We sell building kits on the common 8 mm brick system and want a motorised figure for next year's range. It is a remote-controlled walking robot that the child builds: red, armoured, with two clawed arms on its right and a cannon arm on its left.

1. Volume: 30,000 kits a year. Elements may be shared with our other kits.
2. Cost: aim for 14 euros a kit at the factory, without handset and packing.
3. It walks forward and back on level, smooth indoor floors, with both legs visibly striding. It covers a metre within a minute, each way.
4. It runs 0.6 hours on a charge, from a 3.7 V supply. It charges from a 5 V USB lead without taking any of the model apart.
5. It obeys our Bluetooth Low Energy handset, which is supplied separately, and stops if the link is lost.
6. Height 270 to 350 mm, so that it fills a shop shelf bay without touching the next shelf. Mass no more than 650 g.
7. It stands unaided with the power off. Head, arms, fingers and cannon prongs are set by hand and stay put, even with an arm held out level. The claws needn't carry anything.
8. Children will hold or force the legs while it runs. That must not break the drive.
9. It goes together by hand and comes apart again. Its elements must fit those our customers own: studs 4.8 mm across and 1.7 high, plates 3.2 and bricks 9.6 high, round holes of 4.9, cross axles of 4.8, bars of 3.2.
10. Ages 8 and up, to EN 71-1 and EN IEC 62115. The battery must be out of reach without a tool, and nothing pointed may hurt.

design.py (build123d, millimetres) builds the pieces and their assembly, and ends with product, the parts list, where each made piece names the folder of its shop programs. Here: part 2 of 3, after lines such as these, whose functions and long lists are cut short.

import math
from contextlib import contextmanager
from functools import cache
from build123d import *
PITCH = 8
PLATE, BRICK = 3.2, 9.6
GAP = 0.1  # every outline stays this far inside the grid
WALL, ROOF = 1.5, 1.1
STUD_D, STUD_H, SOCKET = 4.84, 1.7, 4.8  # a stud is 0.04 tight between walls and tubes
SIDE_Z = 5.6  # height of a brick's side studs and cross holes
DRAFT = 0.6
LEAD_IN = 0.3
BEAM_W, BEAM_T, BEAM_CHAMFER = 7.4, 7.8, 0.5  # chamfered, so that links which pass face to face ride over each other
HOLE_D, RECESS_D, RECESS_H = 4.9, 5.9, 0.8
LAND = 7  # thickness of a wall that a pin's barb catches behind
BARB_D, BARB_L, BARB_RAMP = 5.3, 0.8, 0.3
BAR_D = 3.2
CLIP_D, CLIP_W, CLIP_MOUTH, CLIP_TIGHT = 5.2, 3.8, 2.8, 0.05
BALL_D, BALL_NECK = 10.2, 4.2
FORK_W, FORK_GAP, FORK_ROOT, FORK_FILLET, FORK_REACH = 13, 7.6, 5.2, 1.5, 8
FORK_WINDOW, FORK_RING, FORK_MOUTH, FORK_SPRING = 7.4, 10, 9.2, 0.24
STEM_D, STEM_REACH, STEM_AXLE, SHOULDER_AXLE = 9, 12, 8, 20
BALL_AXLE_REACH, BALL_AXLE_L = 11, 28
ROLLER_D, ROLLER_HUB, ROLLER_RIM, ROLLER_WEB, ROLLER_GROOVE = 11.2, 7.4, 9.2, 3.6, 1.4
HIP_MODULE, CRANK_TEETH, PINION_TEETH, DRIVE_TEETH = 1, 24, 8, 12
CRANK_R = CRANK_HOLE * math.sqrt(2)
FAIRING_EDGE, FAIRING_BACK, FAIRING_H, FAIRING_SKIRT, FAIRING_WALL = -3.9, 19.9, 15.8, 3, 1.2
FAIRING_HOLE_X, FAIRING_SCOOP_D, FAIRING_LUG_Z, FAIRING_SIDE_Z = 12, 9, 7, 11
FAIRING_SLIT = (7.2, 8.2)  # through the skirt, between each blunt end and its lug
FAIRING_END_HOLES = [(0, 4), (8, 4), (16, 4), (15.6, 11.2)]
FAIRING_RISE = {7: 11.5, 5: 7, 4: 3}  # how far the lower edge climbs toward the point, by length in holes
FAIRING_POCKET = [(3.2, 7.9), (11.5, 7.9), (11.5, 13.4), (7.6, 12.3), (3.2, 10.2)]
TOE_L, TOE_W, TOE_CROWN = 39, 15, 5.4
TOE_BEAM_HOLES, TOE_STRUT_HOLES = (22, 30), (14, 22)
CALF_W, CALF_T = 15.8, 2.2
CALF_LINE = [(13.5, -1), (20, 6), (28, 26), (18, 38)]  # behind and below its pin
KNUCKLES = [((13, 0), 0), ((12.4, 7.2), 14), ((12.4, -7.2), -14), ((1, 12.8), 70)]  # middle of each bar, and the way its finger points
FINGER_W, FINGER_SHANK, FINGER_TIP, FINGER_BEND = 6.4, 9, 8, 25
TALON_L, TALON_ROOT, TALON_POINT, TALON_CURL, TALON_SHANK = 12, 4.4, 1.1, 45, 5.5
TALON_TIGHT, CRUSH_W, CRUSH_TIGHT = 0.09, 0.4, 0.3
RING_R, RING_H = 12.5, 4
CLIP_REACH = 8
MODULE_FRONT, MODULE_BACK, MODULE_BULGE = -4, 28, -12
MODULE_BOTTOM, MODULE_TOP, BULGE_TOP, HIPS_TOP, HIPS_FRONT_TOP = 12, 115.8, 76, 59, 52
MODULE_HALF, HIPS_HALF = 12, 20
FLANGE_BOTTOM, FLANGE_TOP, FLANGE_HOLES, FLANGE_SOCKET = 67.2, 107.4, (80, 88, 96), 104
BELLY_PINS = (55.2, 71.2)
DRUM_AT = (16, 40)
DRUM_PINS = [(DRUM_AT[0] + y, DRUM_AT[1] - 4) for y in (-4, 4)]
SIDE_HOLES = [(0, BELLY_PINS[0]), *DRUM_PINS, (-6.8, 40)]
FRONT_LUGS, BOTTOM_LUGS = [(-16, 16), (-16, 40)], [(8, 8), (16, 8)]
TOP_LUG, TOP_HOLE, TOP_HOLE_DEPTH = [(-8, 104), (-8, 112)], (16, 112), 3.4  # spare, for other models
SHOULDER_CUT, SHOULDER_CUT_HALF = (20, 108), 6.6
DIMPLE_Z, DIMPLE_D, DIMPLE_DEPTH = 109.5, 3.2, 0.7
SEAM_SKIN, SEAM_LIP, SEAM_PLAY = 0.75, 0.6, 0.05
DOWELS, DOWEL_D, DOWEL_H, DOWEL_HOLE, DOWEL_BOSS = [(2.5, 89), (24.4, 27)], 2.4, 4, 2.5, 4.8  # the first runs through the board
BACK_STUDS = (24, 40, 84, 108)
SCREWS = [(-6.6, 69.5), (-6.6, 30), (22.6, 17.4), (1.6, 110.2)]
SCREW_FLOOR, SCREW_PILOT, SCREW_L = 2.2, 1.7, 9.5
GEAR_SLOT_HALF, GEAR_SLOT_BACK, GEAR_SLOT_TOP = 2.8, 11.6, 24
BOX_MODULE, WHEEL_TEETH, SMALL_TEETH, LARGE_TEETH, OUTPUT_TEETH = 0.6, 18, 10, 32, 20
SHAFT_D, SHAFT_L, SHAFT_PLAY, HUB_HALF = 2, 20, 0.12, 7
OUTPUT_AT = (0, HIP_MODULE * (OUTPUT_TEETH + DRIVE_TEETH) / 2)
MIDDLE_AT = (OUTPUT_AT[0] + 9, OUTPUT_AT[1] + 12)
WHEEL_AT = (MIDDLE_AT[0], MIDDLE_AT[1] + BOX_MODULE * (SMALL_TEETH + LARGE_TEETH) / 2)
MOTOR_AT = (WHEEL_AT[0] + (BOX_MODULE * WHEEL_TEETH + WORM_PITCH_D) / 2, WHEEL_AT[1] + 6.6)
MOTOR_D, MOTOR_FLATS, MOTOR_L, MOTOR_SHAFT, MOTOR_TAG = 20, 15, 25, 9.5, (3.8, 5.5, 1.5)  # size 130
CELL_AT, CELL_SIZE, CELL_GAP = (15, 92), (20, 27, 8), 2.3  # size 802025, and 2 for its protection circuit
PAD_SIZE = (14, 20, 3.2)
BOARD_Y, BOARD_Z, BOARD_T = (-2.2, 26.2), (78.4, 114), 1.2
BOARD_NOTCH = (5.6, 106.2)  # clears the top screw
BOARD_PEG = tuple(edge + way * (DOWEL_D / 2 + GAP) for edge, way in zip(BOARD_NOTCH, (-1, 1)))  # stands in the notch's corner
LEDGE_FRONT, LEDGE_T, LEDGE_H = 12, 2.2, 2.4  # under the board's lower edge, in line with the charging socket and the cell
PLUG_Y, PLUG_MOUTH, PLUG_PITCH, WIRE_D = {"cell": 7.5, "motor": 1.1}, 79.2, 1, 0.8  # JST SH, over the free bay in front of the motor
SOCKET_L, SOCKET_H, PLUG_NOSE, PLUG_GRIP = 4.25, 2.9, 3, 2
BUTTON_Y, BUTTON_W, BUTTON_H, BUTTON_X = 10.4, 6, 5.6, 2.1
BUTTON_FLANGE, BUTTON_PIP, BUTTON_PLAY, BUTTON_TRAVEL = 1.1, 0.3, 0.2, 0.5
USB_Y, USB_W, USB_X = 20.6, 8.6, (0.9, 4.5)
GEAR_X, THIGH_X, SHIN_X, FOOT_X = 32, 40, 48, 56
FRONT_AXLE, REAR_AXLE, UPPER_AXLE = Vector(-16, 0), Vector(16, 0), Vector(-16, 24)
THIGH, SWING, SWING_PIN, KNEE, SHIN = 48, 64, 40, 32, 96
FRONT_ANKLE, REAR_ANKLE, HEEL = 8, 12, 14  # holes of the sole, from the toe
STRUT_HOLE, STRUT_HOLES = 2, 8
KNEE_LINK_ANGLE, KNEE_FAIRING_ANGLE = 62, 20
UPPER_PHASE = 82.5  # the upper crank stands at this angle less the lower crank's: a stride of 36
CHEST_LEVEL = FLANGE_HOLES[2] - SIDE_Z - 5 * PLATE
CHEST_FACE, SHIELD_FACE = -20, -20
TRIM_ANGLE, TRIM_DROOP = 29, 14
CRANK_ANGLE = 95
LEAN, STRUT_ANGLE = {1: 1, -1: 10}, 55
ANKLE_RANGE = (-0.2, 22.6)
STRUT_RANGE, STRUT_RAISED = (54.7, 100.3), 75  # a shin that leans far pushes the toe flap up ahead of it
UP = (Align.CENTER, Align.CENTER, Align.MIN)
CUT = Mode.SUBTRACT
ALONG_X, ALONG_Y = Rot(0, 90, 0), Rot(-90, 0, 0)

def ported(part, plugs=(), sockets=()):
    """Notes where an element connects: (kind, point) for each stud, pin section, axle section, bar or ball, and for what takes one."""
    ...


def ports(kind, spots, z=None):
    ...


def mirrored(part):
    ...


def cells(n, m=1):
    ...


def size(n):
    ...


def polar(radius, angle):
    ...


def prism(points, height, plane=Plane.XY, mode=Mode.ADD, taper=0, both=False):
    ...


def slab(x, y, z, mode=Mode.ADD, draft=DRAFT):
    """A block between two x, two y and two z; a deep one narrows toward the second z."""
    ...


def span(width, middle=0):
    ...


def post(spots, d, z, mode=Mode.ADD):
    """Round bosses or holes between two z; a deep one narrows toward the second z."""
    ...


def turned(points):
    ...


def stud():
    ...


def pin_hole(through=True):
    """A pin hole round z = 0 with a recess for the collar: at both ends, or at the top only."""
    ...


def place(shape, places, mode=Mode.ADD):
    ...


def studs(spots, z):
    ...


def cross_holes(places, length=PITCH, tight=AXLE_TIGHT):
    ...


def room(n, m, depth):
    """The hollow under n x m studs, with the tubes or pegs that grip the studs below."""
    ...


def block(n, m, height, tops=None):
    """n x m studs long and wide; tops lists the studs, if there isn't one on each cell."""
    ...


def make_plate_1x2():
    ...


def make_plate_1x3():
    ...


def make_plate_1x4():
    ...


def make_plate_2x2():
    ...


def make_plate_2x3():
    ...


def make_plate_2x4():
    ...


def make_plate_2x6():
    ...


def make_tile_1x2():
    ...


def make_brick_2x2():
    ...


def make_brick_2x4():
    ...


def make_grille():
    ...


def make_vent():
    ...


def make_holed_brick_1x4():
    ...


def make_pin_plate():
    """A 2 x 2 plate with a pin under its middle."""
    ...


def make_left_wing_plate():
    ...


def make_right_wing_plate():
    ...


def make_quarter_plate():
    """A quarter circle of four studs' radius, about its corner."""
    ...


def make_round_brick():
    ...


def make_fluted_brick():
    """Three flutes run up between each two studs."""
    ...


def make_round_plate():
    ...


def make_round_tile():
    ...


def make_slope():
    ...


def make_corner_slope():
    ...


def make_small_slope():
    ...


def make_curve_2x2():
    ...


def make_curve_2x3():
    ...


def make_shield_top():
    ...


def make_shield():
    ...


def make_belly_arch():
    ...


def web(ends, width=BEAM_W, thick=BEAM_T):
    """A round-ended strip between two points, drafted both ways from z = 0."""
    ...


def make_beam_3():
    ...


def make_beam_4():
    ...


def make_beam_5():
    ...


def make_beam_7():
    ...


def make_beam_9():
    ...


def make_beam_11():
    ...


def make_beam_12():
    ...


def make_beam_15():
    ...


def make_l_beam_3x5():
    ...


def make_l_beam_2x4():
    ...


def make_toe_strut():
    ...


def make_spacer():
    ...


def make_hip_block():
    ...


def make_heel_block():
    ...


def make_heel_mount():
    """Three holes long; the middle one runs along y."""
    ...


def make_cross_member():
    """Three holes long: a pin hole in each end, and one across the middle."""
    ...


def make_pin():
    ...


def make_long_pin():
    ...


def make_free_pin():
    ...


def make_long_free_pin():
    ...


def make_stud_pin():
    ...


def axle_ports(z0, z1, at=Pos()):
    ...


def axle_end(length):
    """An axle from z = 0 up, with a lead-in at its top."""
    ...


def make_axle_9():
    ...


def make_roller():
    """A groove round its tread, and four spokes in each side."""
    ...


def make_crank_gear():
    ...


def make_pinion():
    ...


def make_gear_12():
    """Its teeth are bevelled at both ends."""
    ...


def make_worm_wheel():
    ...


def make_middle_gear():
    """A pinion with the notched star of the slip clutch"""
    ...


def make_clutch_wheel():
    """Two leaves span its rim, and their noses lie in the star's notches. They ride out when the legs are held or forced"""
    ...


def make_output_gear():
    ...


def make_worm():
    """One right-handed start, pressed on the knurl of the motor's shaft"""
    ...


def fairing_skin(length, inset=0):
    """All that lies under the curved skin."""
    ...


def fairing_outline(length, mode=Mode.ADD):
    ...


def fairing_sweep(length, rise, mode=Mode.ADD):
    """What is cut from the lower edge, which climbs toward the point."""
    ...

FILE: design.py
def fairing(holes, side_holes, rise=None):
    """So many holes long. With a rise it narrows to a point; without, both ends are blunt."""
    length = holes * PITCH
    blunt = [(GAP, 1)] + [(length - GAP, -1)] * (rise is None)
    feet = [(x - way * GAP + way * FAIRING_HOLE_X, 0) for x, way in blunt]
    end_holes = [Pos(x + way * BEAM_T / 2, y, z) * Rot(0, -90 * way, 0) for x, way in blunt for y, z in FAIRING_END_HOLES]
    sides = [Pos(x, FAIRING_BACK - BEAM_T / 2, FAIRING_SIDE_Z) * ALONG_Y for x in side_holes]
    with BuildPart() as part:
        add(fairing_skin(length))
        fairing_outline(length, Mode.INTERSECT)
        with BuildPart(mode=CUT):
            slab((GAP + LAND, length - GAP - LAND if rise is None else length + 1), (-10, 30), (0, 20))
            add(fairing_skin(length + 2, FAIRING_WALL), mode=Mode.INTERSECT)
            post(feet, BEAM_W + 0.2, (BEAM_T, 0), CUT)
            post(feet, FAIRING_SCOOP_D + 2.6, (FAIRING_H, BEAM_T - ROOF), CUT)
            slab((side_holes[0] - 4, side_holes[-1] + 4), (FAIRING_BACK - LAND - GAP, 30), (FAIRING_H, FAIRING_LUG_Z), CUT)
        if rise is not None:
            fairing_sweep(length, rise, CUT)
            prism([(length - 14, FAIRING_EDGE - 0.3), (length - 0.4, 14.5), (length - 3.6, FAIRING_BACK + 0.2), (length + 5, 25), (length + 5, -10)], 20, mode=CUT)
        place(pin_hole(), [Pos(x, y, BEAM_T / 2) for x, y in feet], CUT)
        post(feet, FAIRING_SCOOP_D + 0.2, (FAIRING_H, BEAM_T), CUT)
        place(pin_hole(False), end_holes + sides, CUT)
        for x, way in blunt:
            slab([x + way * (edge - GAP) for edge in FAIRING_SLIT], (FAIRING_EDGE - 1, FAIRING_EDGE + WALL), (0, PLATE), CUT)
            prism(FAIRING_POCKET, (LAND - WALL) / 2 + 0.5, Plane.YZ.offset(x + way * ((LAND - WALL) / 2 - 0.5)), CUT, both=True)
    return ported(part.part, [], ports("pin", feet, PITCH / 2) + ports("pin", [at.position for at in end_holes + sides]))


def make_shin_panel():
    return fairing(7, (20, 28, 36))


@cache
def make_long_fairing_a():
    return fairing(7, (36, 44), FAIRING_RISE[7])


def make_long_fairing_b():
    return mirrored(make_long_fairing_a())


@cache
def make_knee_fairing_a():
    return fairing(5, (20, 28), FAIRING_RISE[5])


def make_knee_fairing_b():
    return mirrored(make_knee_fairing_a())


@cache
def make_ankle_fairing_a():
    return fairing(4, (20,), FAIRING_RISE[4])


def make_ankle_fairing_b():
    return mirrored(make_ankle_fairing_a())


def toe_skin(drop=0):
    with BuildPart() as under:
        with BuildSketch(Plane.YZ.offset(-1)):
            with BuildLine():
                Polyline((TOE_W + 1, -1 - drop), (TOE_W + 1, -15), (-1, -15), (-1, TOE_CROWN - drop), (3, TOE_CROWN - drop))
                TangentArc((3, TOE_CROWN - drop), (TOE_W + 1, -1 - drop), tangent=(1, 0))
            make_face()
        extrude(amount=TOE_L + 2)
    return under.part


@cache
def make_toe_fairing_a():
    """Its lug ties the toe beam to the strut below it."""
    holes = [(x, 0) for x in (TOE_STRUT_HOLES[0], *TOE_BEAM_HOLES)] + [(x, -PITCH) for x in TOE_STRUT_HOLES]
    outline = [(0.8, 1.8), (8.6, 1.8), (9.6, GAP), (TOE_L - 3, GAP), (TOE_L, 4.5), (TOE_L - 4.5, 9.5), (4, TOE_W), (1, TOE_W), (0, 8)]
    with BuildPart() as part:
        prism(outline, 10, both=True)
        with BuildPart(mode=CUT):
            add(toe_skin(WALL))
            slab((10, 34), (-2, GAP + LAND + 0.1), (TOE_CROWN, -BEAM_W / 2), CUT)
        slab((10.1, 25.9), (GAP, GAP + LAND), (1, -PITCH - BEAM_W / 2))
        add(toe_skin(), mode=Mode.INTERSECT)
        prism([(-1, TOE_CROWN + 1), (GAP + 0.02, TOE_CROWN + 1), (GAP + 0.24, -13), (-1, -13)], TOE_L + 1, Plane.YZ, CUT)
        place(pin_hole(False), [Pos(x, PITCH / 2, z) * Rot(90, 0, 0) for x, z in holes], CUT)
        post([(11, 6.5)], 2.4, (TOE_CROWN, TOE_CROWN - 0.8), CUT)
    return ported(part.part, [], [("pin", (x, PITCH / 2, z)) for x, z in holes])


def make_toe_fairing_b():
    return mirrored(make_toe_fairing_a())


@cache
def make_calf_guard_a():
    """A bent blade on a short arm, standing out toward +z."""
    with BuildPart() as part:
        for ends in zip(CALF_LINE, CALF_LINE[1:]):
            web(ends, CALF_T, 2 * CALF_W)
        slab(span(100), span(100), (-BEAM_T / 2, -2 * CALF_W), CUT)
        web([(0, 0), (CALF_LINE[0][0] - 2.5, 0)])
        place(pin_hole(), [Pos()], CUT)
        for z in (BEAM_T / 2, -BEAM_T / 2):
            slab((4.6, CALF_LINE[0][0] - 1.6), span(4.4), (z, z / 5), CUT)
    return ported(part.part, [], [("pin", (0, 0, 0))])


def make_calf_guard_b():
    return mirrored(make_calf_guard_a())


# ---------------------------------------------------------------- arms; each piece runs along +x


def make_ball_fork():
    """Two springy rings that pinch a ball at the origin with the rims of their windows, on a stub of axle. A groove in their mouths leads the ball in."""
    base, seat = FORK_REACH - GAP, math.sqrt(BALL_D**2 - FORK_WINDOW**2) / 2 - FORK_SPRING
    rim = turned([(0, seat), (FORK_WINDOW / 2 + 0.15, seat), (FORK_RING / 2 - GAP, FORK_GAP / 2 + GAP), (0, FORK_GAP / 2 + GAP)])
    with BuildPart() as part:
        with BuildSketch(Plane.XZ):
            with Locations((base / 2, 0)):
                Rectangle(base, FORK_RING)
            Circle(FORK_RING / 2)
        extrude(amount=FORK_W / 2, both=True)
        side = [(-FORK_RING / 2 - GAP, FORK_W / 2 - 0.5), (3, FORK_W / 2), (base - 1.6, FORK_W / 2), (base + GAP, FORK_W / 2 - 1.7)]
        with BuildPart(mode=Mode.INTERSECT):
            for plane in (Plane.XY, Plane.XY.rotated((180, 0, 0))):
                prism([(x, -y) for x, y in side] + side[::-1], FORK_RING / 2 + GAP, plane, taper=DRAFT)
        for y in (FORK_W / 2, -FORK_W / 2):  # a flute between two ribs on the back of each ring
            prism([(0, -1.3), (base, -1.3), (base, 1.3), (0, 1.3)], 1, Plane.XZ.offset(y), CUT, both=True)
        for z in (PITCH, -PITCH):
            with BuildSketch(Plane.XY.offset(z)) as gap:
                with Locations((FORK_ROOT + GAP - PITCH, 0)):
                    RectangleRounded(2 * PITCH, FORK_GAP + 0.17, FORK_FILLET)
            extrude(gap.sketch, amount=-z, taper=DRAFT, mode=CUT)
        place(rim, [Rot(90, 0, 0), Rot(-90, 0, 0)])
        with Locations(ALONG_Y):
            Cylinder(FORK_WINDOW / 2, 2 * PITCH, mode=CUT)
        place(turned([(0, 0), (FORK_MOUTH / 2 - 0.05, 0), (FORK_MOUTH / 2, 3.6), (FORK_MOUTH / 2 + LEAD_IN, FORK_RING / 2 + GAP), (0, FORK_RING / 2 + GAP)]), [Rot(0, -90, 0)], CUT)
        place(axle_end(PITCH + GAP), [Pos(base - GAP, 0) * ALONG_X])
    return ported(part.part, [("axle", (FORK_REACH + 4, 0, 0))], [("ball", (0, 0, 0))])


def ball(reach, collar_d, collar_l, axle_l):
    """A ball at the origin, a neck, a collar that ends at reach, and an axle."""
    with BuildPart() as part:
        Sphere(BALL_D / 2, rotation=(0, 90, 0))
        side = [(0, 0), (BALL_NECK / 2, 0), (BALL_NECK / 2, reach - collar_l - 0.6), (collar_d / 2, reach - collar_l), (collar_d / 2, reach - GAP), (0, reach - GAP)]
        place(turned(side), [ALONG_X])
        place(axle_end(axle_l), [Pos(reach - GAP, 0) * ALONG_X])
        for side in (1, -1):
            for x in (-2.2, 0, 2.2):
                slab(span(1.1, x), span(5.4), (side * BALL_D / 2, side * 0.7), CUT)
    return ported(part.part, [("ball", (0, 0, 0))] + axle_ports(2, axle_l - 2, Pos(reach, 0) * ALONG_X))


def make_ball_stem():
    return ball(STEM_REACH, STEM_D, 4, STEM_AXLE)


def make_shoulder_stem():
    return ball(STEM_REACH, STEM_D, 4, SHOULDER_AXLE)


def make_ball_axle():
    return ball(BALL_AXLE_REACH, BEAM_W, 2.5, BALL_AXLE_L)


def bar(at):
    """A window with a bar across it, for a clip that comes from the window's +x."""
    with Locations(at * Pos(1.8, 0)):
        Box(10, CLIP_W + 0.4, 2 * PLATE, mode=CUT)
    with Locations(at * ALONG_Y):
        Cylinder(BAR_D / 2, CLIP_W + 1)


def make_knuckle_plate():
    bars = [Pos(x, y, PLATE / 2) * Rot(0, 0, angle) for (x, y), angle in KNUCKLES]
    corner = lambda k, x, y: tuple((bars[k] * Pos(x, y)).position)[:2]
    edge = size(2) / 2
    outline = [(-edge, -edge), (edge, -edge), corner(2, -3, -3.6), corner(2, 1.6, -3.6), corner(2, 1.6, 3), corner(0, 1.6, -3), corner(0, 1.6, 3), corner(1, 1.6, -3),
               corner(1, 1.6, 3.6), corner(1, -5, 3.6), corner(3, -3, -3.6), corner(3, 1.6, -3.6), corner(3, 1.6, 3.6), corner(3, -5, 3.6), (-edge, edge)]
    with BuildPart() as part:
        prism(outline, PLATE)
        add(room(2, 2, PLATE - ROOF), mode=CUT)
        for at in bars:
            bar(at)
        studs(cells(2, 2)[:2], PLATE)
    return ported(part.part, ports("stud", cells(2, 2)[:2], PLATE) + ports("bar", [at.position for at in bars]), ports("stud", cells(2, 2), 0))


def make_cannon_ring():
    """A round plate with an axle hole, in an octagon of bars."""
    side, mid = 2 * RING_R * math.tan(math.radians(22.5)), RING_H / 2
    with BuildPart() as part:
        for z in (0, RING_H):
            post([(0, 0)], size(2) + 0.4, (mid, z))
        with Locations([Rot(0, 0, 45 * k) * Pos(RING_R, 0, mid) * ALONG_Y for k in range(8)]):
            Cylinder(BAR_D / 2, side)
        with Locations([Rot(0, 0, 45 * k + 22.5) * Pos(11.3, 0, mid) for k in range(8)]):
            Box(7.9, 2.2, BAR_D + 0.1)
        studs(cells(2, 2), RING_H)
        cross_holes([Pos(0, 0, mid)])
    return ported(part.part, ports("stud", cells(2, 2), RING_H) + ports("bar", [tuple(polar(RING_R, 45 * k))[:2] for k in range(8)], mid), [("axle", (0, 0, mid))])


def clip(at):
    """Jaws round a bar along y, open toward +x."""
    with Locations(at * ALONG_Y):
        Cylinder(CLIP_D / 2, CLIP_W)
        Cylinder((BAR_D - CLIP_TIGHT) / 2, CLIP_W, mode=CUT)
    lip = [(0, CLIP_MOUTH / 2), (1.3, CLIP_MOUTH / 2), (CLIP_D / 2, 2.1)]
    mouth = lip + [(x, -y) for x, y in lip[::-1]]
    prism(mouth, CLIP_W / 2, Plane(at * Plane.XZ.location), CUT, both=True)


def make_clip_plate():
    plain = block(1, 1, PLATE)
    with BuildPart() as part:
        add(plain)
        slab((size(1) / 2 - 1, CLIP_REACH - 2), span(CLIP_W), (0, PLATE))
        clip(Pos(CLIP_REACH, 0, PLATE / 2))
    return ported(part.part, plain.plugs, plain.sockets + [("bar", (CLIP_REACH, 0, PLATE / 2))])


def make_bar_plate():
    """A round plate, which can stand at any angle on its stud, with a bar."""
    with BuildPart() as part:
        post([(0, 0)], size(1), (0, PLATE))
        slab((0, CLIP_REACH + BAR_D / 2 + 0.2), span(size(1) - 0.4), (0, PLATE))
        post([(0, 0)], SOCKET, (0, PLATE - ROOF), CUT)
        bar(Pos(CLIP_REACH, 0, PLATE / 2))
    return ported(part.part, [("bar", (CLIP_REACH, 0, PLATE / 2))], [("stud", (0, 0, 0))])


FINGER_END = Pos(FINGER_TIP, 0)
FINGER_CLIP = Rot(0, -FINGER_BEND, 0) * Pos(-FINGER_SHANK, 0)


def make_finger():
    """The tip, with a bore for the talon, lies along +x; the shank bends back from it to a clip."""
    with BuildPart() as part:
        slab((0, FINGER_TIP), span(FINGER_W), span(6), draft=0)
        with Locations(FINGER_CLIP * Pos(FINGER_SHANK / 2 + 1.5, 0)):
            Box(FINGER_SHANK + 1, CLIP_W, 4.4)
        with Locations(FINGER_CLIP * Pos(6.6, 0)):
            Box(4.6, CLIP_W, 1.6, mode=CUT)
        clip(FINGER_CLIP * Rot(0, 180, 0))
        with Locations(FINGER_END * Rot(0, -90, 0)):
            Cylinder(BAR_D / 2, FINGER_TIP - 2, align=UP, mode=CUT)
    return ported(part.part, [], [("bar", tuple(FINGER_CLIP.position)), ("shank", (FINGER_TIP, 0, 0))])


def make_talon():
    """Soft, so that its point can't hurt. Four crush ribs hold its shank in the finger's bore, whatever the mouldings' scatter"""
    bend = TALON_L / math.radians(TALON_CURL)
    with BuildPart() as part:
        for k in range(5):
            with BuildSketch(Plane(Pos(0, 0, -bend) * Rot(0, TALON_CURL * k / 4, 0) * Pos(0, 0, bend) * ALONG_X)):
                Circle((TALON_ROOT - (TALON_ROOT - TALON_POINT) * (k / 4) ** 1.6) / 2)
        loft()
        r, rib = (BAR_D + TALON_TIGHT) / 2, (BAR_D + CRUSH_TIGHT) / 2
        place(turned([(0, 0), (r, 0), (r, TALON_SHANK - LEAD_IN), (r - LEAD_IN, TALON_SHANK), (0, TALON_SHANK)]), [Rot(0, -90, 0)])
        side = [(0, rib), (2 - TALON_SHANK, rib), (1 - TALON_SHANK, r - 0.1)]
        for plane in (Plane.XY, Plane.XZ):
            prism(side + [(x, -y) for x, y in side[::-1]], CRUSH_W / 2, plane, both=True)
    return ported(part.part, [("shank", (0, 0, 0))])


# ---------------------------------------------------------------- power module: x runs back, y up, and z across from the seam


def shell_body(inset):
    """The outside of a shell, or with a wall as inset the room in it."""
    top, wide = MODULE_HALF - GAP - inset, HIPS_HALF - GAP - inset
    front, bulge, back, bottom = MODULE_FRONT + GAP + inset, MODULE_BULGE + GAP + inset, MODULE_BACK - GAP - inset, MODULE_BOTTOM + GAP + inset
    with BuildPart() as body:
        for start, high, half in ((bulge, HIPS_FRONT_TOP, wide), (front, HIPS_TOP, wide), (bulge, BULGE_TOP, top), (front, MODULE_TOP, top)):
            slab((start, back), (bottom, high - inset), (0, half))
        slab((SHOULDER_CUT[0] - inset, MODULE_BACK + 1), (SHOULDER_CUT[1] - inset, MODULE_TOP + 1), (MODULE_HALF, SHOULDER_CUT_HALF - inset), CUT)
    return body.part


def seam(outer, inner, height, mode):
    """A ring between two insets of the case's outline, standing on the face where its halves meet."""
    with BuildSketch() as ring:
        for inset, how in ((outer, Mode.ADD), (inner, CUT)):
            front, bulge, back, bottom = MODULE_FRONT + GAP + inset, MODULE_BULGE + GAP + inset, MODULE_BACK - GAP - inset, MODULE_BOTTOM + GAP + inset
            Polygon((bulge, bottom), (back, bottom), (back, MODULE_TOP - inset), (front, MODULE_TOP - inset), (front, BULGE_TOP - inset), (bulge, BULGE_TOP - inset), align=None, mode=how)
    extrude(ring.sketch, amount=height, mode=mode)


def shell(screwed):
    """Half of the case. The half that isn't screwed into takes the works and the screws' heads, and leads the other on by a lip and two dowels."""
    top, wide, lugs = MODULE_HALF - GAP, HIPS_HALF - GAP, FRONT_LUGS + BOTTOM_LUGS
    shafts, flange_z = [OUTPUT_AT, MIDDLE_AT, WHEEL_AT], (MODULE_HALF + HIPS_HALF) / 2
    roof = lambda spot: (wide if spot[1] < HIPS_FRONT_TOP else top) - 1
    seat = BOARD_T + 0.05 if screwed else 0.05
    motor_y, motor_z = MOTOR_AT
    stop = MODULE_TOP - WALL - BUTTON_PLAY - BUTTON_FLANGE - BUTTON_TRAVEL
    back_seats = [Pos(MODULE_BACK, z, PITCH / 2) * ALONG_X for z in BACK_STUDS]
    with BuildPart() as part:
        add(shell_body(0))
        slab((MODULE_FRONT + 0.25, -MODULE_FRONT), (FLANGE_BOTTOM, FLANGE_TOP), (top - 1, wide))
        for y, z in FRONT_LUGS:
            post([(y, z)], BEAM_T, (PITCH / 2 + GAP, top))
            slab((y, MODULE_BULGE + 1), span(BEAM_W, z), (PITCH / 2 + GAP, top))
        for y, z in BOTTOM_LUGS:
            post([(y, z)], BEAM_W, (PITCH / 2 + GAP, top))
        slab((BOTTOM_LUGS[0][0] - 3, BOTTOM_LUGS[1][0] + 3), (BOTTOM_LUGS[0][1], MODULE_BOTTOM + 1), (PITCH / 2 + GAP, top))
        with BuildSketch() as lug:
            with Locations((TOP_LUG[0][0], (TOP_LUG[0][1] + TOP_LUG[1][1]) / 2)):
                SlotCenterToCenter(PITCH, BEAM_W, rotation=90)
                Rectangle(PITCH / 2 + 1, PITCH + BEAM_W, align=(Align.MIN, Align.CENTER))
        extrude(lug.sketch, amount=BEAM_T / 2, taper=DRAFT)
        with BuildPart(mode=CUT):
            add(shell_body(WALL))
            # bosses for the gear shafts, the pins and the screws
            post(shafts, 4.8, (wide, HUB_HALF + 0.2), CUT)
            slab(span(1.6, OUTPUT_AT[0]), (MODULE_BOTTOM, OUTPUT_AT[1]), (wide, HUB_HALF + 0.2), CUT)
            post(SIDE_HOLES, BEAM_T + 0.4, (wide, wide - LAND), CUT)
            post([TOP_HOLE], BEAM_W, (top, top - TOP_HOLE_DEPTH - ROOF), CUT)
            for spot, floor in zip(DOWELS, (seat, 0)):
                post([spot], DOWEL_BOSS, (wide, floor), CUT)
            for spot in SCREWS:
                post([spot], 5.2 if screwed else 8.4, (roof(spot) + 1, 0), CUT)
            if screwed:
                for y, z in SCREWS[:3]:
                    slab((y, MODULE_BULGE if y < 0 else MODULE_BACK), span(3.2, z), (roof((y, z)) + 1, 0), CUT)
            # ribs that cradle the motor and hold the board and the cell
            for z in (motor_z + 4, motor_z + MOTOR_L - 4):
                slab((motor_y - MOTOR_FLATS / 2 - 2.5, MODULE_BACK), span(1.5, z), (wide, 0), CUT)
            for z in (motor_z - 0.85, motor_z + MOTOR_L + 0.85):
                slab((motor_y - 3, motor_y + 3), span(1.5, z), (wide, 5.4), CUT)
            for z in (BOARD_Z[0] + 6, BOARD_Z[1] - 12):
                for y in ((MODULE_FRONT, BOARD_Y[0] + 0.8), (BOARD_Y[1] - 0.9, MODULE_BACK)):
                    slab(y, span(1.5, z), (wide, seat), CUT)
            if not screwed:
                post([BOARD_PEG], DOWEL_D + 0.4, (top, seat), CUT)
                slab(span(1.4, CELL_AT[0] - CELL_SIZE[0] / 2 - 0.7), (DOWELS[0][1] + 5, CELL_AT[1] + 10), (wide, seat), CUT)
                slab(span(8, CELL_AT[0]), span(1.4, CELL_AT[1] + CELL_SIZE[1] / 2 + 0.7), (wide, 3.5), CUT)
            # a rib that ends the button's stroke; in the first half also two cheeks and a seat, where the button lies until the case is shut
            slab(span(BUTTON_W + 4.8, BUTTON_Y), (stop - 1.3, stop + 0.06), (top, BUTTON_X + 2 if screwed else seat), CUT)
            if not screwed:
                for y, floor in ((-1, seat), (0, BUTTON_H / 2 + 1 + BUTTON_PLAY - BUTTON_X), (1, seat)):
                    slab(span(1.2, BUTTON_Y + y * (BUTTON_W / 2 + 1.7)), (stop - 1, MODULE_TOP), (top, floor), CUT)
        if screwed:
            seam(SEAM_SKIN, WALL + SEAM_PLAY, SEAM_LIP + GAP, CUT)
            post(DOWELS, DOWEL_HOLE + 0.05, (0, DOWEL_H + 0.5), CUT)
        else:
            seam(SEAM_SKIN + SEAM_PLAY, WALL, -SEAM_LIP, Mode.ADD)
            r = DOWEL_D / 2
            place(turned([(0, GAP), (r, GAP), (r, 1 - DOWEL_H), (r - 0.5, -DOWEL_H), (0, -DOWEL_H)]), [Pos(spot) for spot in (*DOWELS, BOARD_PEG)])
            # The ledge stands on the side wall and the back wall; a charging plug's 35 N stress it to 20 MPa
            ledge = (BOARD_Z[0] - LEDGE_T, BOARD_Z[0] + 0.05)
            slab((LEDGE_FRONT, MODULE_BACK - 1), ledge, (top - 1, 0))
            slab((LEDGE_FRONT + 0.2, BOARD_Y[1] - 0.8), (ledge[0] + 0.15, BOARD_Z[0] - GAP), (0, -LEDGE_H))
        place(motor_can(0.2), [Pos(motor_y, motor_z) * Rot(-90, 0, 0) * Rot(0, 0, 90)], CUT)
        with Locations([Pos(y, z, HUB_HALF) for y, z in shafts]):
            Cylinder(SHAFT_D / 2 + 0.02, SHAFT_L / 2 - HUB_HALF + 0.2, align=UP, mode=CUT)
            Cone(SHAFT_D / 2 + LEAD_IN + 0.2, SHAFT_D / 2, LEAD_IN + 0.2, align=UP, mode=CUT)
        for spot in SCREWS:
            if screwed:
                post([spot], SCREW_PILOT + 0.06, (0, SCREW_L - SCREW_FLOOR + 1.2), CUT)
                with Locations(spot):
                    Cone(1.25, 0.75, 0.5, align=UP, mode=CUT)
            else:
                post([spot], 2.5, (0, SCREW_FLOOR), CUT)
                post([spot], 5.2, (roof(spot) + 1, SCREW_FLOOR), CUT)
        place(pin_hole(), [Pos(y, z, PITCH) for y, z in lugs] + [Pos(spot) for spot in TOP_LUG], CUT)
        post([TOP_HOLE], HOLE_D, (top, top - TOP_HOLE_DEPTH), CUT)
        with Locations(Pos(MODULE_FRONT + GAP, DIMPLE_Z, PITCH) * ALONG_X):
            Cylinder(DIMPLE_D / 2, 2 * DIMPLE_DEPTH, mode=CUT)
        place(pin_hole(False), [Pos(y, z, flange_z) for y, z in SIDE_HOLES + [(0, BELLY_PINS[1])]], CUT)
        with Locations([(0, z) for z in BELLY_PINS]):
            Cone(BARB_D / 2 + 0.3, BARB_D / 2 + 0.05, wide - LAND, align=UP, mode=CUT)
        place(pin_hole(), [Pos(0, z, flange_z) * ALONG_X for z in FLANGE_HOLES], CUT)
        cross_holes([Pos(0, FLANGE_SOCKET, wide)], 6)
        post([(0, FLANGE_SOCKET - 1)], 4.2, (0, wide - 4.2), CUT)
        place(stud(), back_seats)
        slab((MODULE_BULGE - 1, GEAR_SLOT_BACK), (MODULE_BOTTOM - 1, GEAR_SLOT_TOP), (-SEAM_LIP, GEAR_SLOT_HALF), CUT, 0)
        window = (MODULE_TOP - WALL - GAP, MODULE_TOP + 1)
        slab(span(BUTTON_W + 0.4, BUTTON_Y), window, (0, BUTTON_H / 2 + BUTTON_PLAY + BUTTON_X * (1 if screwed else -1)), CUT)
        if screwed:
            slab(span(USB_W, USB_Y), window, (0, USB_X[1]), CUT)
        else:
            slab((BUTTON_Y - BUTTON_W / 2 - 0.2, USB_Y + USB_W / 2), window, (0, -SEAM_LIP), CUT)
    holes = ports("pin", lugs, PITCH) + ports("pin", SIDE_HOLES + [(0, z) for z in (BELLY_PINS[1], *FLANGE_HOLES)], flange_z)
    return ported(part.part, ports("stud", [seat.position for seat in back_seats]), holes)


def make_left_shell():
    return shell(True)


def make_right_shell():
    return mirrored(shell(False))


def make_button():
    """Its flange lies under the top wall, and its pip on the board's switch. The board's two lamps shine through it"""
    with BuildPart() as part:
        slab(span(BUTTON_W), span(BUTTON_H), (0, 2.8))
        slab(span(BUTTON_W + 2), span(BUTTON_H + 2), (0, -BUTTON_FLANGE))
        post([(0, 0)], 1.4, (-BUTTON_FLANGE, -BUTTON_FLANGE - BUTTON_PIP))
    return ported(part.part)


def make_board():
    with BuildPart() as part:
        prism(board_outline(), BOARD_T)
        post(DOWELS[:1], DOWEL_HOLE, (0, BOARD_T), CUT)
    return ported(part.part)


def board_outline():
    """Notched for the top screw and the button"""
    (y0, y1), (z0, z1), (notch_y, notch_z) = BOARD_Y, BOARD_Z, BOARD_NOTCH
    step = BUTTON_Y + BUTTON_W / 2 + 1.4
    return [(y0, z0), (y1, z0), (y1, z1), (step, z1), (step, z1 - 1.6), (notch_y, z1 - 1.6), (notch_y, notch_z), (y0, notch_z)]


def plug_nose(ways, more=0):
    """The section of a JST SH plug; its two side ribs key it."""
    half, rib, low, high = (ways + 0.8) * PLUG_PITCH / 2 + more, 0.3, 0.5 - more, SOCKET_H - 0.5 + more
    side = [(half + rib, low), (half + rib, 1.1 + more), (half, 1.1 + more), (half, high)]
    return side + [(-x, z) for x, z in side[::-1]]


def socket(ways):
    """JST SH side-entry header, its mouth on y = 0"""
    with BuildPart() as part:
        slab(span((ways + 2) * PLUG_PITCH), (0, SOCKET_L), (0, SOCKET_H))
        prism(plug_nose(ways), -PLUG_NOSE - GAP, Plane.XZ, CUT)
    return ported(part.part)


def plug(ways):
    """JST SH housing, crimped to its leads"""
    with BuildPart() as part:
        slab(span((ways + 2) * PLUG_PITCH), (-PLUG_GRIP, 0), (GAP, SOCKET_H))
        prism(plug_nose(ways, 0.01), -PLUG_NOSE, Plane.XZ)
    return ported(part.part)


def make_cell_socket():
    return socket(3)


def make_motor_socket():
    return socket(2)


def make_cell_plug():
    return plug(3)


def make_motor_plug():
    return plug(2)


def motor_can(more=0):
    with BuildPart() as can:
        with BuildSketch():
            Circle((MOTOR_D + more) / 2)
            Rectangle(MOTOR_D + 1, MOTOR_FLATS + more, mode=Mode.INTERSECT)
        extrude(amount=MOTOR_L)
    return can.part


def make_motor():
    """A can motor of size 130; its shaft comes out toward -z."""
    with BuildPart() as part:
        add(motor_can())
        post([(0, 0)], 6, (0, -1.6))
        post([(0, 0)], 10, (MOTOR_L, MOTOR_L + 2))
        for side in (1, -1):
            slab(span(1.6, side * MOTOR_TAG[0]), span(0.4, MOTOR_TAG[1]), (MOTOR_L, MOTOR_L + MOTOR_TAG[2]))
        with Locations((0, 0, -2)):
            Cylinder(SHAFT_D / 2 + 0.03, MOTOR_L + 2, align=UP, mode=CUT)
    return ported(part.part)

def make_motor_shaft():
    with BuildPart() as part:
        with Locations((0, 0, -MOTOR_SHAFT)):
            Cylinder(SHAFT_D / 2, MOTOR_SHAFT + MOTOR_L - GAP, align=UP)
    return ported(part.part)


def make_cell():
    with BuildPart() as part:
        Box(*CELL_SIZE)
        fillet(part.edges().filter_by(Axis.Y), 2.5)
    return ported(part.part)


def make_pad():
    """Foam that presses the cell to the wall, keeps it off the board, and gives when it swells"""
    with BuildPart() as part:
        Box(*PAD_SIZE, align=UP)
    return ported(part.part)


def make_gear_shaft():
    """ISO 2338 2 x 20"""
    r = SHAFT_D / 2
    return ported(turned([(0, 0), (r - 0.2, 0), (r, 0.2), (r, SHAFT_L - 0.2), (r - 0.2, SHAFT_L), (0, SHAFT_L)]))


def make_screw():
    """Pan-head tapping screw 2.2 x 9.5"""
    return ported(turned([(0, -SCREW_L), (0.2, -SCREW_L), (1.1, 1.76 - SCREW_L), (1.1, 0), (2.1, 0), (2.1, 1.06), (1.4, 1.83), (0, 1.83)]))


# ---------------------------------------------------------------- the building instructions
# Each element is noted as it is put on: its place, the body that it moves with, and the way it comes from.

PIECES, PLACES, BODIES, JOINTS, ORDER, TOOLS, NAMED = {}, {}, {"frame": []}, [], [], [], {}
STEPS, MOVING = [ORDER], ["frame"]
X, Y, Z = Vector(1, 0, 0), Vector(0, 1, 0), Vector(0, 0, 1)
SIDES = {1: "left", -1: "right"}


def leg(side):
    """The pins of one leg as (back, up) from the pinion axle: two cranks and two thigh links make a parallelogram, which the swing link rocks."""
    angle = CRANK_ANGLE + 90 - 90 * side
    rear, upper = REAR_AXLE + polar(CRANK_R, angle), UPPER_AXLE + polar(CRANK_R, UPPER_PHASE - angle)
    reach = upper - rear
    thigh = heading(reach) + math.degrees(math.acos((SWING_PIN**2 + reach.length**2 - SWING**2) / (2 * SWING_PIN * reach.length)))
    knee = rear + polar(THIGH, thigh)
    return dict(rear=rear, upper=upper, thigh=thigh, swing=rear + polar(SWING_PIN, thigh), knee=knee, shin=LEAN[side] - 90, ankle=knee + polar(SHIN, LEAN[side] - 90))


def heading(way):
    return math.degrees(math.atan2(way.Y, way.X))


HIP = ROLLER_D / 2 - min(leg(side)["ankle"].Y for side in SIDES)


def point(x, spot):
    spot = Vector(spot)
    return Vector(x, spot.X, HIP + spot.Y)


def way(angle):
    return Vector(0, *tuple(polar(1, angle))[:2])


def frame(origin, x_dir, z_dir):
    return Plane(origin, x_dir=x_dir, z_dir=z_dir).location


def across(x, spot, angle=0, out=1):
    """The place of an element whose holes run across the robot."""
    return frame(point(x, spot), way(angle), X * out)


def axis(at, local=Z):
    return (at * Pos(local)).position - at.position


def note(copies, source, travel):
    STEPS[-1].append({"put": copies, "from": list(source), "travel": travel} if STEPS[-1] else {"put": copies})


def put(make, colour, at, source=None, travel=12, label=None):
    name = " ".join([make.__name__[5:].replace("_", " ").capitalize(), colour]).strip()
    PIECES[name] = make, colour
    PLACES.setdefault(name, []).append(at)
    copy = f"{name}-{len(PLACES[name])}"
    BODIES.setdefault(MOVING[-1], []).append(copy)
    NAMED[label or copy] = copy
    note([copy], axis(at) if source is None else source, travel)
    return copy


def lay(base, make, colour, x, y, level, turn=0, under=False, **more):
    """Presses a studded element on, so many plates above the base, or from below under what is there."""
    at = base * Pos(x, y, level * PLATE) * Rot(0, 0, turn)
    return put(make, colour, at, axis(at) * (-1 if under else 1), 4, **more)


@contextmanager
def group(name, source, travel=12):
    STEPS.append([])
    yield
    ORDER.append({"group": name, "steps": STEPS.pop()})
    note(["@" + name], source, travel)


@contextmanager
def moving(body):
    MOVING.append(body)
    yield
    MOVING.pop()


def joint(name, on, at, about, kind="hinge", **more):
    """Each joint is named after the body that it moves."""
    JOINTS.append({"name": name, "type": kind, "on": on, "moves": name, "at": list(at), "axis": list(about), **more})


def meshed(phase, driver, driven, line):
    """The turn of a gear whose driver stands at phase; line is the heading from the driver to it."""
    return line + 180 + 180 / driven - (phase - line) * driver / driven


CRANK_PHASE = CRANK_ANGLE - 45
PINION_PHASE = meshed(CRANK_PHASE, CRANK_TEETH, PINION_TEETH, 180)
MODULE = across(0, (0, 0))


def build_module():
    output = meshed(PINION_PHASE, DRIVE_TEETH, OUTPUT_TEETH, 90)
    middle = meshed(output, OUTPUT_TEETH, SMALL_TEETH, heading(Vector(MIDDLE_AT) - Vector(OUTPUT_AT)))
    wheel = meshed(middle, LARGE_TEETH, SMALL_TEETH, 90)
    motor = frame(point(0, MOTOR_AT), -X, Z)
    put(make_right_shell, "white", MODULE * Rot(180, 0, 0), label="right shell")
    for spot in (OUTPUT_AT, MIDDLE_AT, WHEEL_AT):
        put(make_gear_shaft, "", across(-SHAFT_L / 2, spot), X, 32)
    with group("motor", X, 24):
        put(make_motor, "", motor, label="motor")
        with moving("motor shaft"):
            put(make_motor_shaft, "", motor, -Z, 28, "motor shaft")
            put(make_worm, "white", Pos(point(0, (MOTOR_AT[0], WHEEL_AT[1]))) * Rot(0, 0, 270 - WHEEL_TEETH * wheel), -Z, 8, "worm")
    joint("motor shaft", "frame", motor.position, Z)
    for body, make, colour, spot, phase in (("output gear", make_output_gear, "lime", OUTPUT_AT, output), ("worm wheel", make_worm_wheel, "white", WHEEL_AT, wheel),
                                            ("middle gear", make_middle_gear, "white", MIDDLE_AT, middle)):
        with moving(body):
            put(make, colour, across(0, spot, phase), X, 20, body)
        joint(body, "frame", point(0, spot), X)
    with moving("middle gear"):
        put(make_clutch_wheel, "white", across(0, MIDDLE_AT, middle), X, 12, "clutch wheel")
    put(make_cell, "", across(-CELL_SIZE[2] / 2 - CELL_GAP, CELL_AT), X, 12, "cell")
    put(make_pad, "", across(-CELL_GAP, CELL_AT), X, 6, "pad")
    mouth = lambda which: MODULE * Pos(PLUG_Y[which], PLUG_MOUTH, BOARD_T)
    with group("board", X, 8):
        put(make_board, "", MODULE, label="board")
        for which, make in (("cell", make_cell_socket), ("motor", make_motor_socket)):
            put(make, "", mouth(which), X, 4, f"{which} socket")
    for which, make in (("cell", make_cell_plug), ("motor", make_motor_plug)):
        put(make, "", mouth(which), -Z, PLUG_NOSE + 1, f"{which} plug")
    button = point(BUTTON_X, (BUTTON_Y, MODULE_TOP - WALL - BUTTON_PLAY))
    with moving("button"):
        put(make_button, "clear", frame(button, Y, Z), X, 6)
    # The switch clicks after 0.2 and lifts the button again; the rest of the stroke takes up the scatter of switch, board and case
    joint("button", "frame", button, Z, "slide", range=[-BUTTON_TRAVEL, BUTTON_PLAY], holds_by="hand")
    put(make_left_shell, "white", MODULE, X, 14, "left shell")
    for spot in SCREWS:
        put(make_screw, "", across(-SCREW_FLOOR, spot, out=-1), -X, 30)


def build_hips():
    front = FRONT_AXLE.X
    members = {-8: "grey", 8: "black", 32: "black"}
    for s in SIDES:
        out = X * s
        if s < 0:
            with moving("pinion axle"), group("pinion axle", -X, 20):  # spacers fill the axle from its gear to both bearings
                put(make_axle_9, "black", across(0, (0, 0), PINION_PHASE))
                put(make_gear_12, "black", across(0, (0, 0), PINION_PHASE), X, 42, "drive gear")
                for x in (PITCH, -PITCH, 2 * PITCH, -2 * PITCH):
                    put(make_spacer, "black", across(x, (0, 0)), X * math.copysign(1, x), 34)
            for z, colour in members.items():
                put(make_cross_member, colour, frame(point(0, (front, z)), X, -Y), -X, 10)
            for z in members:
                put(make_long_pin if z < 0 else make_pin, "black", across(-12, (front, z), out=s))
        put(make_long_pin, "black", across(12 * s, FRONT_LUGS[0], out=s))
        for spot in (FRONT_LUGS[1], *BOTTOM_LUGS):
            put(make_pin, "black", across(12 * s, spot, out=s))
        put(make_beam_7, "black", across(16 * s, (front, -8), 90), out, 18)
        if s > 0:
            for z in members:
                put(make_long_pin if z < 0 else make_pin, "black", across(12, (front, z)), -X, 18)
        put(make_l_beam_2x4, "grey", across(16 * s, (-8, 8)), out)
        put(make_pin, "black", across(20 * s, (-8, 0), out=s))
        put(make_l_beam_3x5, "black", across(24 * s, FRONT_AXLE), out, 18)
        put(make_hip_block, "black", across(24 * s, FRONT_LUGS[0], 90), out)
    with moving("pinion axle"):
        for s, side in SIDES.items():
            put(make_pinion, "grey", across(GEAR_X * s, (0, 0), PINION_PHASE), X * s, label=f"{side} pinion")
    joint("pinion axle", "frame", point(0, (0, 0)), X)
    for body, spot, phase, colour in (("rear crank", REAR_AXLE, CRANK_PHASE, "yellow"), ("front crank", FRONT_AXLE, CRANK_PHASE, "black"),
                                      ("upper crank", UPPER_AXLE, UPPER_PHASE - CRANK_ANGLE - 45, "black")):
        with moving(body):
            put(make_axle_9, colour, across(0, spot, phase), X, 68)
            for s, side in SIDES.items():
                put(make_crank_gear, "dark grey", across(GEAR_X * s, spot, phase), X * s, label=f"{side} {body}")
        joint(body, "frame", point(0, spot), X)


def handed(a, b, origin, x_dir, y_dir, z_dir, colour="red"):
    """The one of a mirrored pair that has these three directions, and its place."""
    return a if z_dir.cross(x_dir).dot(y_dir) > 0 else b, colour, frame(origin, x_dir, z_dir)


def build_shin_armour(s, knee, down, back, face):
    """A panel with a fairing behind it: on the outside of the shin (face 1) or, a hole lower and with an ankle fairing, on the inside."""
    out, top = X * s * face, 4 if face > 0 else 12
    spot = lambda v, u, high=0: knee + X * s * (12 if face > 0 else -4) + down * v + back * u + out * high
    along = back.cross(out)
    with group(f"{SIDES[s]} {'outer' if face > 0 else 'inner'} armour", out):
        put(make_shin_panel, "red", frame(spot(top if along.dot(down) > 0 else top + 56, 0), along, out))
        for v in (20, 28):
            put(make_pin, "black", frame(spot(top + v, 20, FAIRING_SIDE_Z), out, back))
        put(*handed(make_long_fairing_a, make_long_fairing_b, spot(top + 64, 40), -down, -back, out), back)
        if face < 0:
            for u in (8, 16):
                put(make_pin, "black", frame(spot(top + 56, u, 4), out, down))
            put(*handed(make_ankle_fairing_a, make_ankle_fairing_b, spot(top + 56, 0), down, back, out), down)


def build_lower_leg(s):
    side, pins, out = SIDES[s], leg(s), X * s
    sole = lambda hole, up=0: pins["ankle"] + Vector((hole - REAR_ANKLE) * PITCH, up)
    plane = lambda k: s * (FOOT_X + k * PITCH)
    knees = {"front": pins["knee"] - Vector(KNEE, 0), "rear": pins["knee"]}
    shin = lambda which, hole: knees[which] + polar(hole * PITCH, pins["shin"])
    strut = lambda t, ahead=0: sole(STRUT_HOLE) + polar(t, STRUT_ANGLE) + polar(ahead, STRUT_ANGLE + 90)
    foot, flap = f"{side} foot", f"{side} toe flap"
    with moving(foot):
        put(make_beam_15, "black", across(plane(1), sole(0)))
        put(make_long_free_pin, "blue", across(plane(0.5), sole(0), out=-s))
        for hole in (STRUT_HOLE, STRUT_HOLE + 1, STRUT_HOLE + 2, FRONT_ANKLE, REAR_ANKLE, HEEL - 1):
            put(make_long_pin, "black" if hole == STRUT_HOLE else "blue", across(plane(0.5), sole(hole), out=-s), label=f"{side} sole pin {hole}")
        put(make_beam_3, "black", across(plane(0), sole(STRUT_HOLE + 2)), -out, 18)
        put(make_l_beam_2x4, "black", across(plane(0), sole(HEEL), 90, -1), -out, 18)
    with moving(flap):
        copy = put(make_toe_strut, "black", across(plane(0), sole(STRUT_HOLE), STRUT_ANGLE), -out, 18)
    joint(flap, foot, point(plane(0), sole(STRUT_HOLE)), X, range=[end - STRUT_ANGLE for end in STRUT_RANGE], holds_by=[NAMED[f"{side} sole pin {STRUT_HOLE}"], copy])
    with moving(f"{side} toe roller"):
        put(make_roller, "grey", across(plane(0), sole(0)), -out, 18)
    joint(f"{side} toe roller", foot, point(plane(0), sole(0)), X)
    for which, make, first in (("front", make_beam_12, 1), ("rear", make_beam_7, 6)):
        with moving(f"{side} {which} shin"):
            put(make, "black", across(plane(0), shin(which, first), pins["shin"]), -out, 18, f"{side} {which} ankle beam")
    with moving(foot):
        put(make_beam_15, "black", across(plane(-1), sole(0)), -out)
        put(make_long_pin, "blue", across(plane(1.5), sole(STRUT_HOLE + 4), out=-s), out, 18)
        # the heel: a mount for the fairing outside the L beam, and a short beam inside it that holds the heel block upright
        put(make_pin, "black", across(plane(0.5), sole(HEEL, PITCH), out=s))
        put(make_long_pin, "black", across(plane(0.5), sole(HEEL, 3 * PITCH), out=-s), out, 18)
        put(make_heel_mount, "black", across(plane(1), sole(HEEL, 2 * PITCH), 90), out)
        put(make_pin, "black", across(plane(-0.5), sole(HEEL, 2 * PITCH), out=-s))
        put(make_beam_3, "black", across(plane(-1), sole(HEEL, PITCH), 90), -out)
        put(make_pin, "blue", across(plane(-1.5), sole(HEEL, PITCH), out=-s))
        for k, make, holes in ((2, make_beam_9, {5: "blue", 7: "blue", 9: "blue", 11: "red"}), (-2, make_beam_7, {10: "blue", 11: "black"})):
            face, outer = s * k // 2, k > 0
            for hole, colour in holes.items():
                put(make_pin, colour, across(plane(0.75 * k), sole(hole), out=face))
            put(make, "black", across(plane(k), sole(5)), X * face)
            # The outer roller drags on a friction pin. The body leans to the shorter leg, which tips onto that roller and holds, while the other foot rolls on
            if outer:
                with group(f"{side} heel pin", out):
                    pivot = put(make_long_pin, "blue", across(plane(2.5), sole(HEEL), out=-s))
                    put(make_spacer, "black", across(plane(k), sole(HEEL), 90), -out, 18)
            else:
                put(make_long_free_pin, "blue", across(plane(-1.5), sole(HEEL), out=face))
                put(make_heel_block, "black", across(plane(k), sole(HEEL), 90), -out, 18)
            roller = f"{side} {'outer' if outer else 'inner'} heel roller"
            with moving(roller):
                copy = put(make_roller, "grey", across(plane(1.5 * k), sole(HEEL)), X * face)
            joint(roller, foot, point(plane(1.5 * k), sole(HEEL)), X, **({"holds_by": [pivot, copy]} if outer else {}))
        put(make_pin, "black", frame(point(plane(1), sole(HEEL - 0.5, 2 * PITCH)), X, -Y))
        put(*handed(make_long_fairing_a, make_long_fairing_b, point(plane(0.5), sole(HEEL - 0.5, 3 * PITCH)), -Y, -Z, out), -Y)
    with moving(flap):
        top = PITCH + TOE_L - 1
        toe = lambda k: handed(make_toe_fairing_a, make_toe_fairing_b, point(plane(k / 2), strut(top, PITCH)), -way(STRUT_ANGLE), out * k, way(STRUT_ANGLE + 90))
        with group(f"{side} toe", out, 18):
            put(*toe(1))
            for spot in [strut(top - x, PITCH) for x in TOE_BEAM_HOLES] + [strut(top - x) for x in TOE_STRUT_HOLES]:
                put(make_long_pin, "blue", across(plane(0.5), spot, out=-s))
            put(make_beam_4, "black", across(plane(0), strut(PITCH, PITCH), STRUT_ANGLE), -out, 18)
        put(*toe(-1), -out)
    with moving(f"{side} rear shin"):
        for hole in (7, 9):
            put(make_pin, "black", across(plane(-0.5), shin("rear", hole), out=-s))
        put(make_beam_11, "black", across(plane(-1), knees["rear"], pins["shin"]), -out)
        put(make_pin, "black", across(plane(-0.5), shin("rear", 3), out=s))
        put(*handed(make_calf_guard_a, make_calf_guard_b, point(plane(0), shin("rear", 3)), way(pins["shin"] + 90), way(pins["shin"]), -out, "black"), out)
    with moving(f"{side} front shin"):
        for hole in (3, 7):
            put(make_long_pin, "black", across(plane(-0.5), shin("front", hole), out=-s))
        put(make_beam_11, "black", across(plane(-1), knees["front"], pins["shin"]), -out, 18)
        for hole, colour in ((2, "blue"), (6, "black")):
            put(make_long_pin, colour, across(plane(0.5), shin("front", hole), out=-s), out, 18)
        for face in (1, -1):
            build_shin_armour(s, point(plane(-1), knees["front"]), way(pins["shin"]), way(pins["shin"] + 90), face)


def build_leg(s):
    side, pins, out, ahead = SIDES[s], leg(s), X * s, Vector(-KNEE, 0)
    for which, shift in (("rear", Vector()), ("front", ahead)):
        with moving(f"{which} crank"):
            put(make_free_pin, "grey", across((GEAR_X + 4) * s, pins["rear"] + shift, out=s))
        with moving(f"{side} {which} thigh"):
            put(make_beam_7, "black", across(THIGH_X * s, pins["rear"] + shift, pins["thigh"]), out)
        joint(f"{side} {which} thigh", f"{which} crank", point(THIGH_X * s, pins["rear"] + shift), X)
    with moving(f"{side} knee link"), group(f"{side} knee link", -out, 18):
        put(make_beam_5, "black", across(GEAR_X * s, pins["knee"], 180))
        for shift in (Vector(), ahead):
            put(make_long_free_pin, "grey", across((GEAR_X + 4) * s, pins["knee"] + shift, out=s))
    joint(f"{side} knee link", f"{side} rear thigh", point(THIGH_X * s, pins["knee"]), X)
    with group(f"{side} lower leg", out):
        build_lower_leg(s)
    joint(f"{side} rear shin", f"{side} knee link", point(SHIN_X * s, pins["knee"]), X)
    joint(f"{side} front shin", f"{side} knee link", point(SHIN_X * s, pins["knee"] + ahead), X)
    joint(f"{side} foot", f"{side} rear shin", point(FOOT_X * s, pins["ankle"]), X, range=[LEAN[s] - ANKLE_RANGE[1], LEAN[s] - ANKLE_RANGE[0]],
          after={f"{side} toe flap": STRUT_RAISED - STRUT_ANGLE}, holds_by=[NAMED[f"{side} sole pin {REAR_ANKLE}"], NAMED[f"{side} rear ankle beam"]])
    with moving("upper crank"):
        put(make_long_free_pin, "grey", across((GEAR_X + 4) * s, pins["upper"], out=s))
        put(make_spacer, "black", across(THIGH_X * s, pins["upper"]), out, 18)
    with moving(f"{side} rear thigh"):
        put(make_free_pin, "grey", across((THIGH_X + 4) * s, pins["swing"], out=s))
    with moving(f"{side} swing link"):
        put(make_beam_9, "black", across(SHIN_X * s, pins["upper"], heading(pins["swing"] - pins["upper"])), out)
    joint(f"{side} swing link", "upper crank", point(SHIN_X * s, pins["upper"]), X)
    with moving(f"{side} front thigh"):
        root, rise = pins["rear"] + ahead + polar(4 * PITCH, pins["thigh"]), pins["thigh"] + 180
        end, slant = root + polar(2 * PITCH, rise + KNEE_LINK_ANGLE), rise - KNEE_FAIRING_ANGLE
        put(make_pin, "black", across((GEAR_X + 4) * s, root, out=-s))
        put(make_beam_3, "black", across(GEAR_X * s, root, rise + KNEE_LINK_ANGLE), -out)
        put(make_pin, "black", across((GEAR_X + 4) * s, end, out=s))
        origin = point((GEAR_X + 24) * s, end - polar(20, slant) - polar(FAIRING_SIDE_Z, slant + 90))
        put(*handed(make_knee_fairing_a, make_knee_fairing_b, origin, way(slant), -out, way(slant + 90)), out)


def facing(y, forward=True):
    """Studs toward the front or the back; y of this frame is the height above the hips."""
    return frame(Vector(0, y, HIP), X if forward else -X, -Y if forward else Y)


def outward(s):
    return 90 - 90 * s


def build_shield():
    base = facing(SHIELD_FACE)
    with group("shield", -Y):
        lay(base, make_plate_2x4, "black", 0, 24, 1, 90)
        for z in (8, 32):
            lay(base, make_pin_plate, "black", 0, z, 0, under=True)
        lay(base, make_plate_1x4, "black", 0, 20, 0, under=True)
        for s in SIDES:
            lay(base, make_left_wing_plate if s > 0 else make_right_wing_plate, "red", 4 * s, 0, 1, -90)
            lay(base, make_small_slope, "red", 4 * s, -4, 2, -90)
            lay(base, make_bar_plate, "yellow", 12 * s, 20, 1, outward(s) - TRIM_DROOP * s)
            hinge = base * Pos(12 * s, 20, 1.5 * PLATE) * Rot(0, 0, outward(s) - TRIM_DROOP * s) * Pos(CLIP_REACH, 0) * Rot(0, -TRIM_ANGLE, 0)
            trim = hinge * Rot(0, 0, 180) * Pos(-CLIP_REACH, 0, -PLATE / 2)
            put(make_clip_plate, "yellow", trim, axis(hinge, X), 5)
            lay(trim, make_tile_1x2, "yellow", -4, 0, 1)
        lay(base, make_grille, "yellow", 0, 4, 2)
        lay(base, make_shield, "red", 0, 20, 2, -90)
        lay(base, make_shield_top, "red", 0, 36, 2, -90)


def build_waist():
    base, middle = facing(SIDE_Z), sum(BELLY_PINS) / 2
    for s in SIDES:
        for z in BELLY_PINS:
            put(make_pin, "blue" if z > middle else "black", across(HIPS_HALF * s, (0, z), out=s))
        put(make_holed_brick_1x4, "black", base * Pos(24 * s, middle) * Rot(0, 0, 90), X * s)
        lay(base, make_plate_1x3, "red", 24 * s, middle - 4, 3, 90)
        for row in (-12, -4, 4):
            lay(base, make_belly_arch, "red", 24 * s, middle + row, 4, outward(s))
        for spot in DRUM_PINS:
            put(make_stud_pin, "blue", across(HIPS_HALF * s, spot, out=s))
        drum = across(HIPS_HALF * s, DRUM_AT, 90, s)
        lay(drum, make_plate_2x4, "red", 0, 0, 0)
        for x in (12, -12):
            lay(drum, make_vent, "red", x, 0, 1, 90)
        lay(drum, make_round_brick, "red", 0, 0, 1)
        lay(drum, make_round_tile, "black", 0, 0, 4)


def build_back():
    base = facing(MODULE_BACK, False)
    for s in SIDES:
        lay(base, make_plate_2x6, "red", 8 * s, 28, 0, 90)
        lay(base, make_curve_2x2, "red", 8 * s, 44, 1, 90)
    for turn in (0, 90, 180, 270):
        corner = polar(PITCH * math.sqrt(2), turn + 45)
        lay(base, make_corner_slope, "red", corner.X, 20 + corner.Y, 1, turn)
    for make, level in ((make_fluted_brick, 4), (make_round_plate, 7), (make_round_plate, 8), (make_round_tile, 9)):
        lay(base, make, "grey", 0, 20, level)
    with group("back armour", Y, 6):
        lay(base, make_plate_2x6, "red", 0, 80, 0, 90)
        lay(base, make_plate_2x6, "red", 0, 88, 1)
        lay(base, make_plate_2x2, "red", 0, 104, 1)
        lay(base, make_plate_1x2, "red", 0, 108, 0, under=True)
        for s in SIDES:
            lay(base, make_quarter_plate, "red", 8 * s, 104, 0, -90 if s > 0 else 180, under=True)
            lay(base, make_plate_2x4, "red", 24 * s, 104, 1)
            lay(base, make_plate_1x4, "red", 24 * s, 108, 0, under=True)
            lay(base, make_brick_2x2, "red", 16 * s, 104, 2)
            lay(base, make_round_brick, "red", 16 * s, 104, 5)
            lay(base, make_round_tile, "black", 16 * s, 104, 8)
            lay(base, make_slope, "red", 16 * s, 88, 2, -90)
            lay(base, make_slope, "red", 32 * s, 104, 2, outward(s))
        lay(base, make_plate_2x3, "red", 0, 68, 1, 90)
        lay(base, make_curve_2x3, "black", 0, 68, 2, -90)
        lay(base, make_brick_2x4, "red", 0, 96, 2, 90)
        lay(base, make_curve_2x2, "black", 0, 88, 5, -90)
        lay(base, make_curve_2x2, "black", 0, 104, 5, 90)


CHEST = Pos(0, 0, HIP + CHEST_LEVEL)
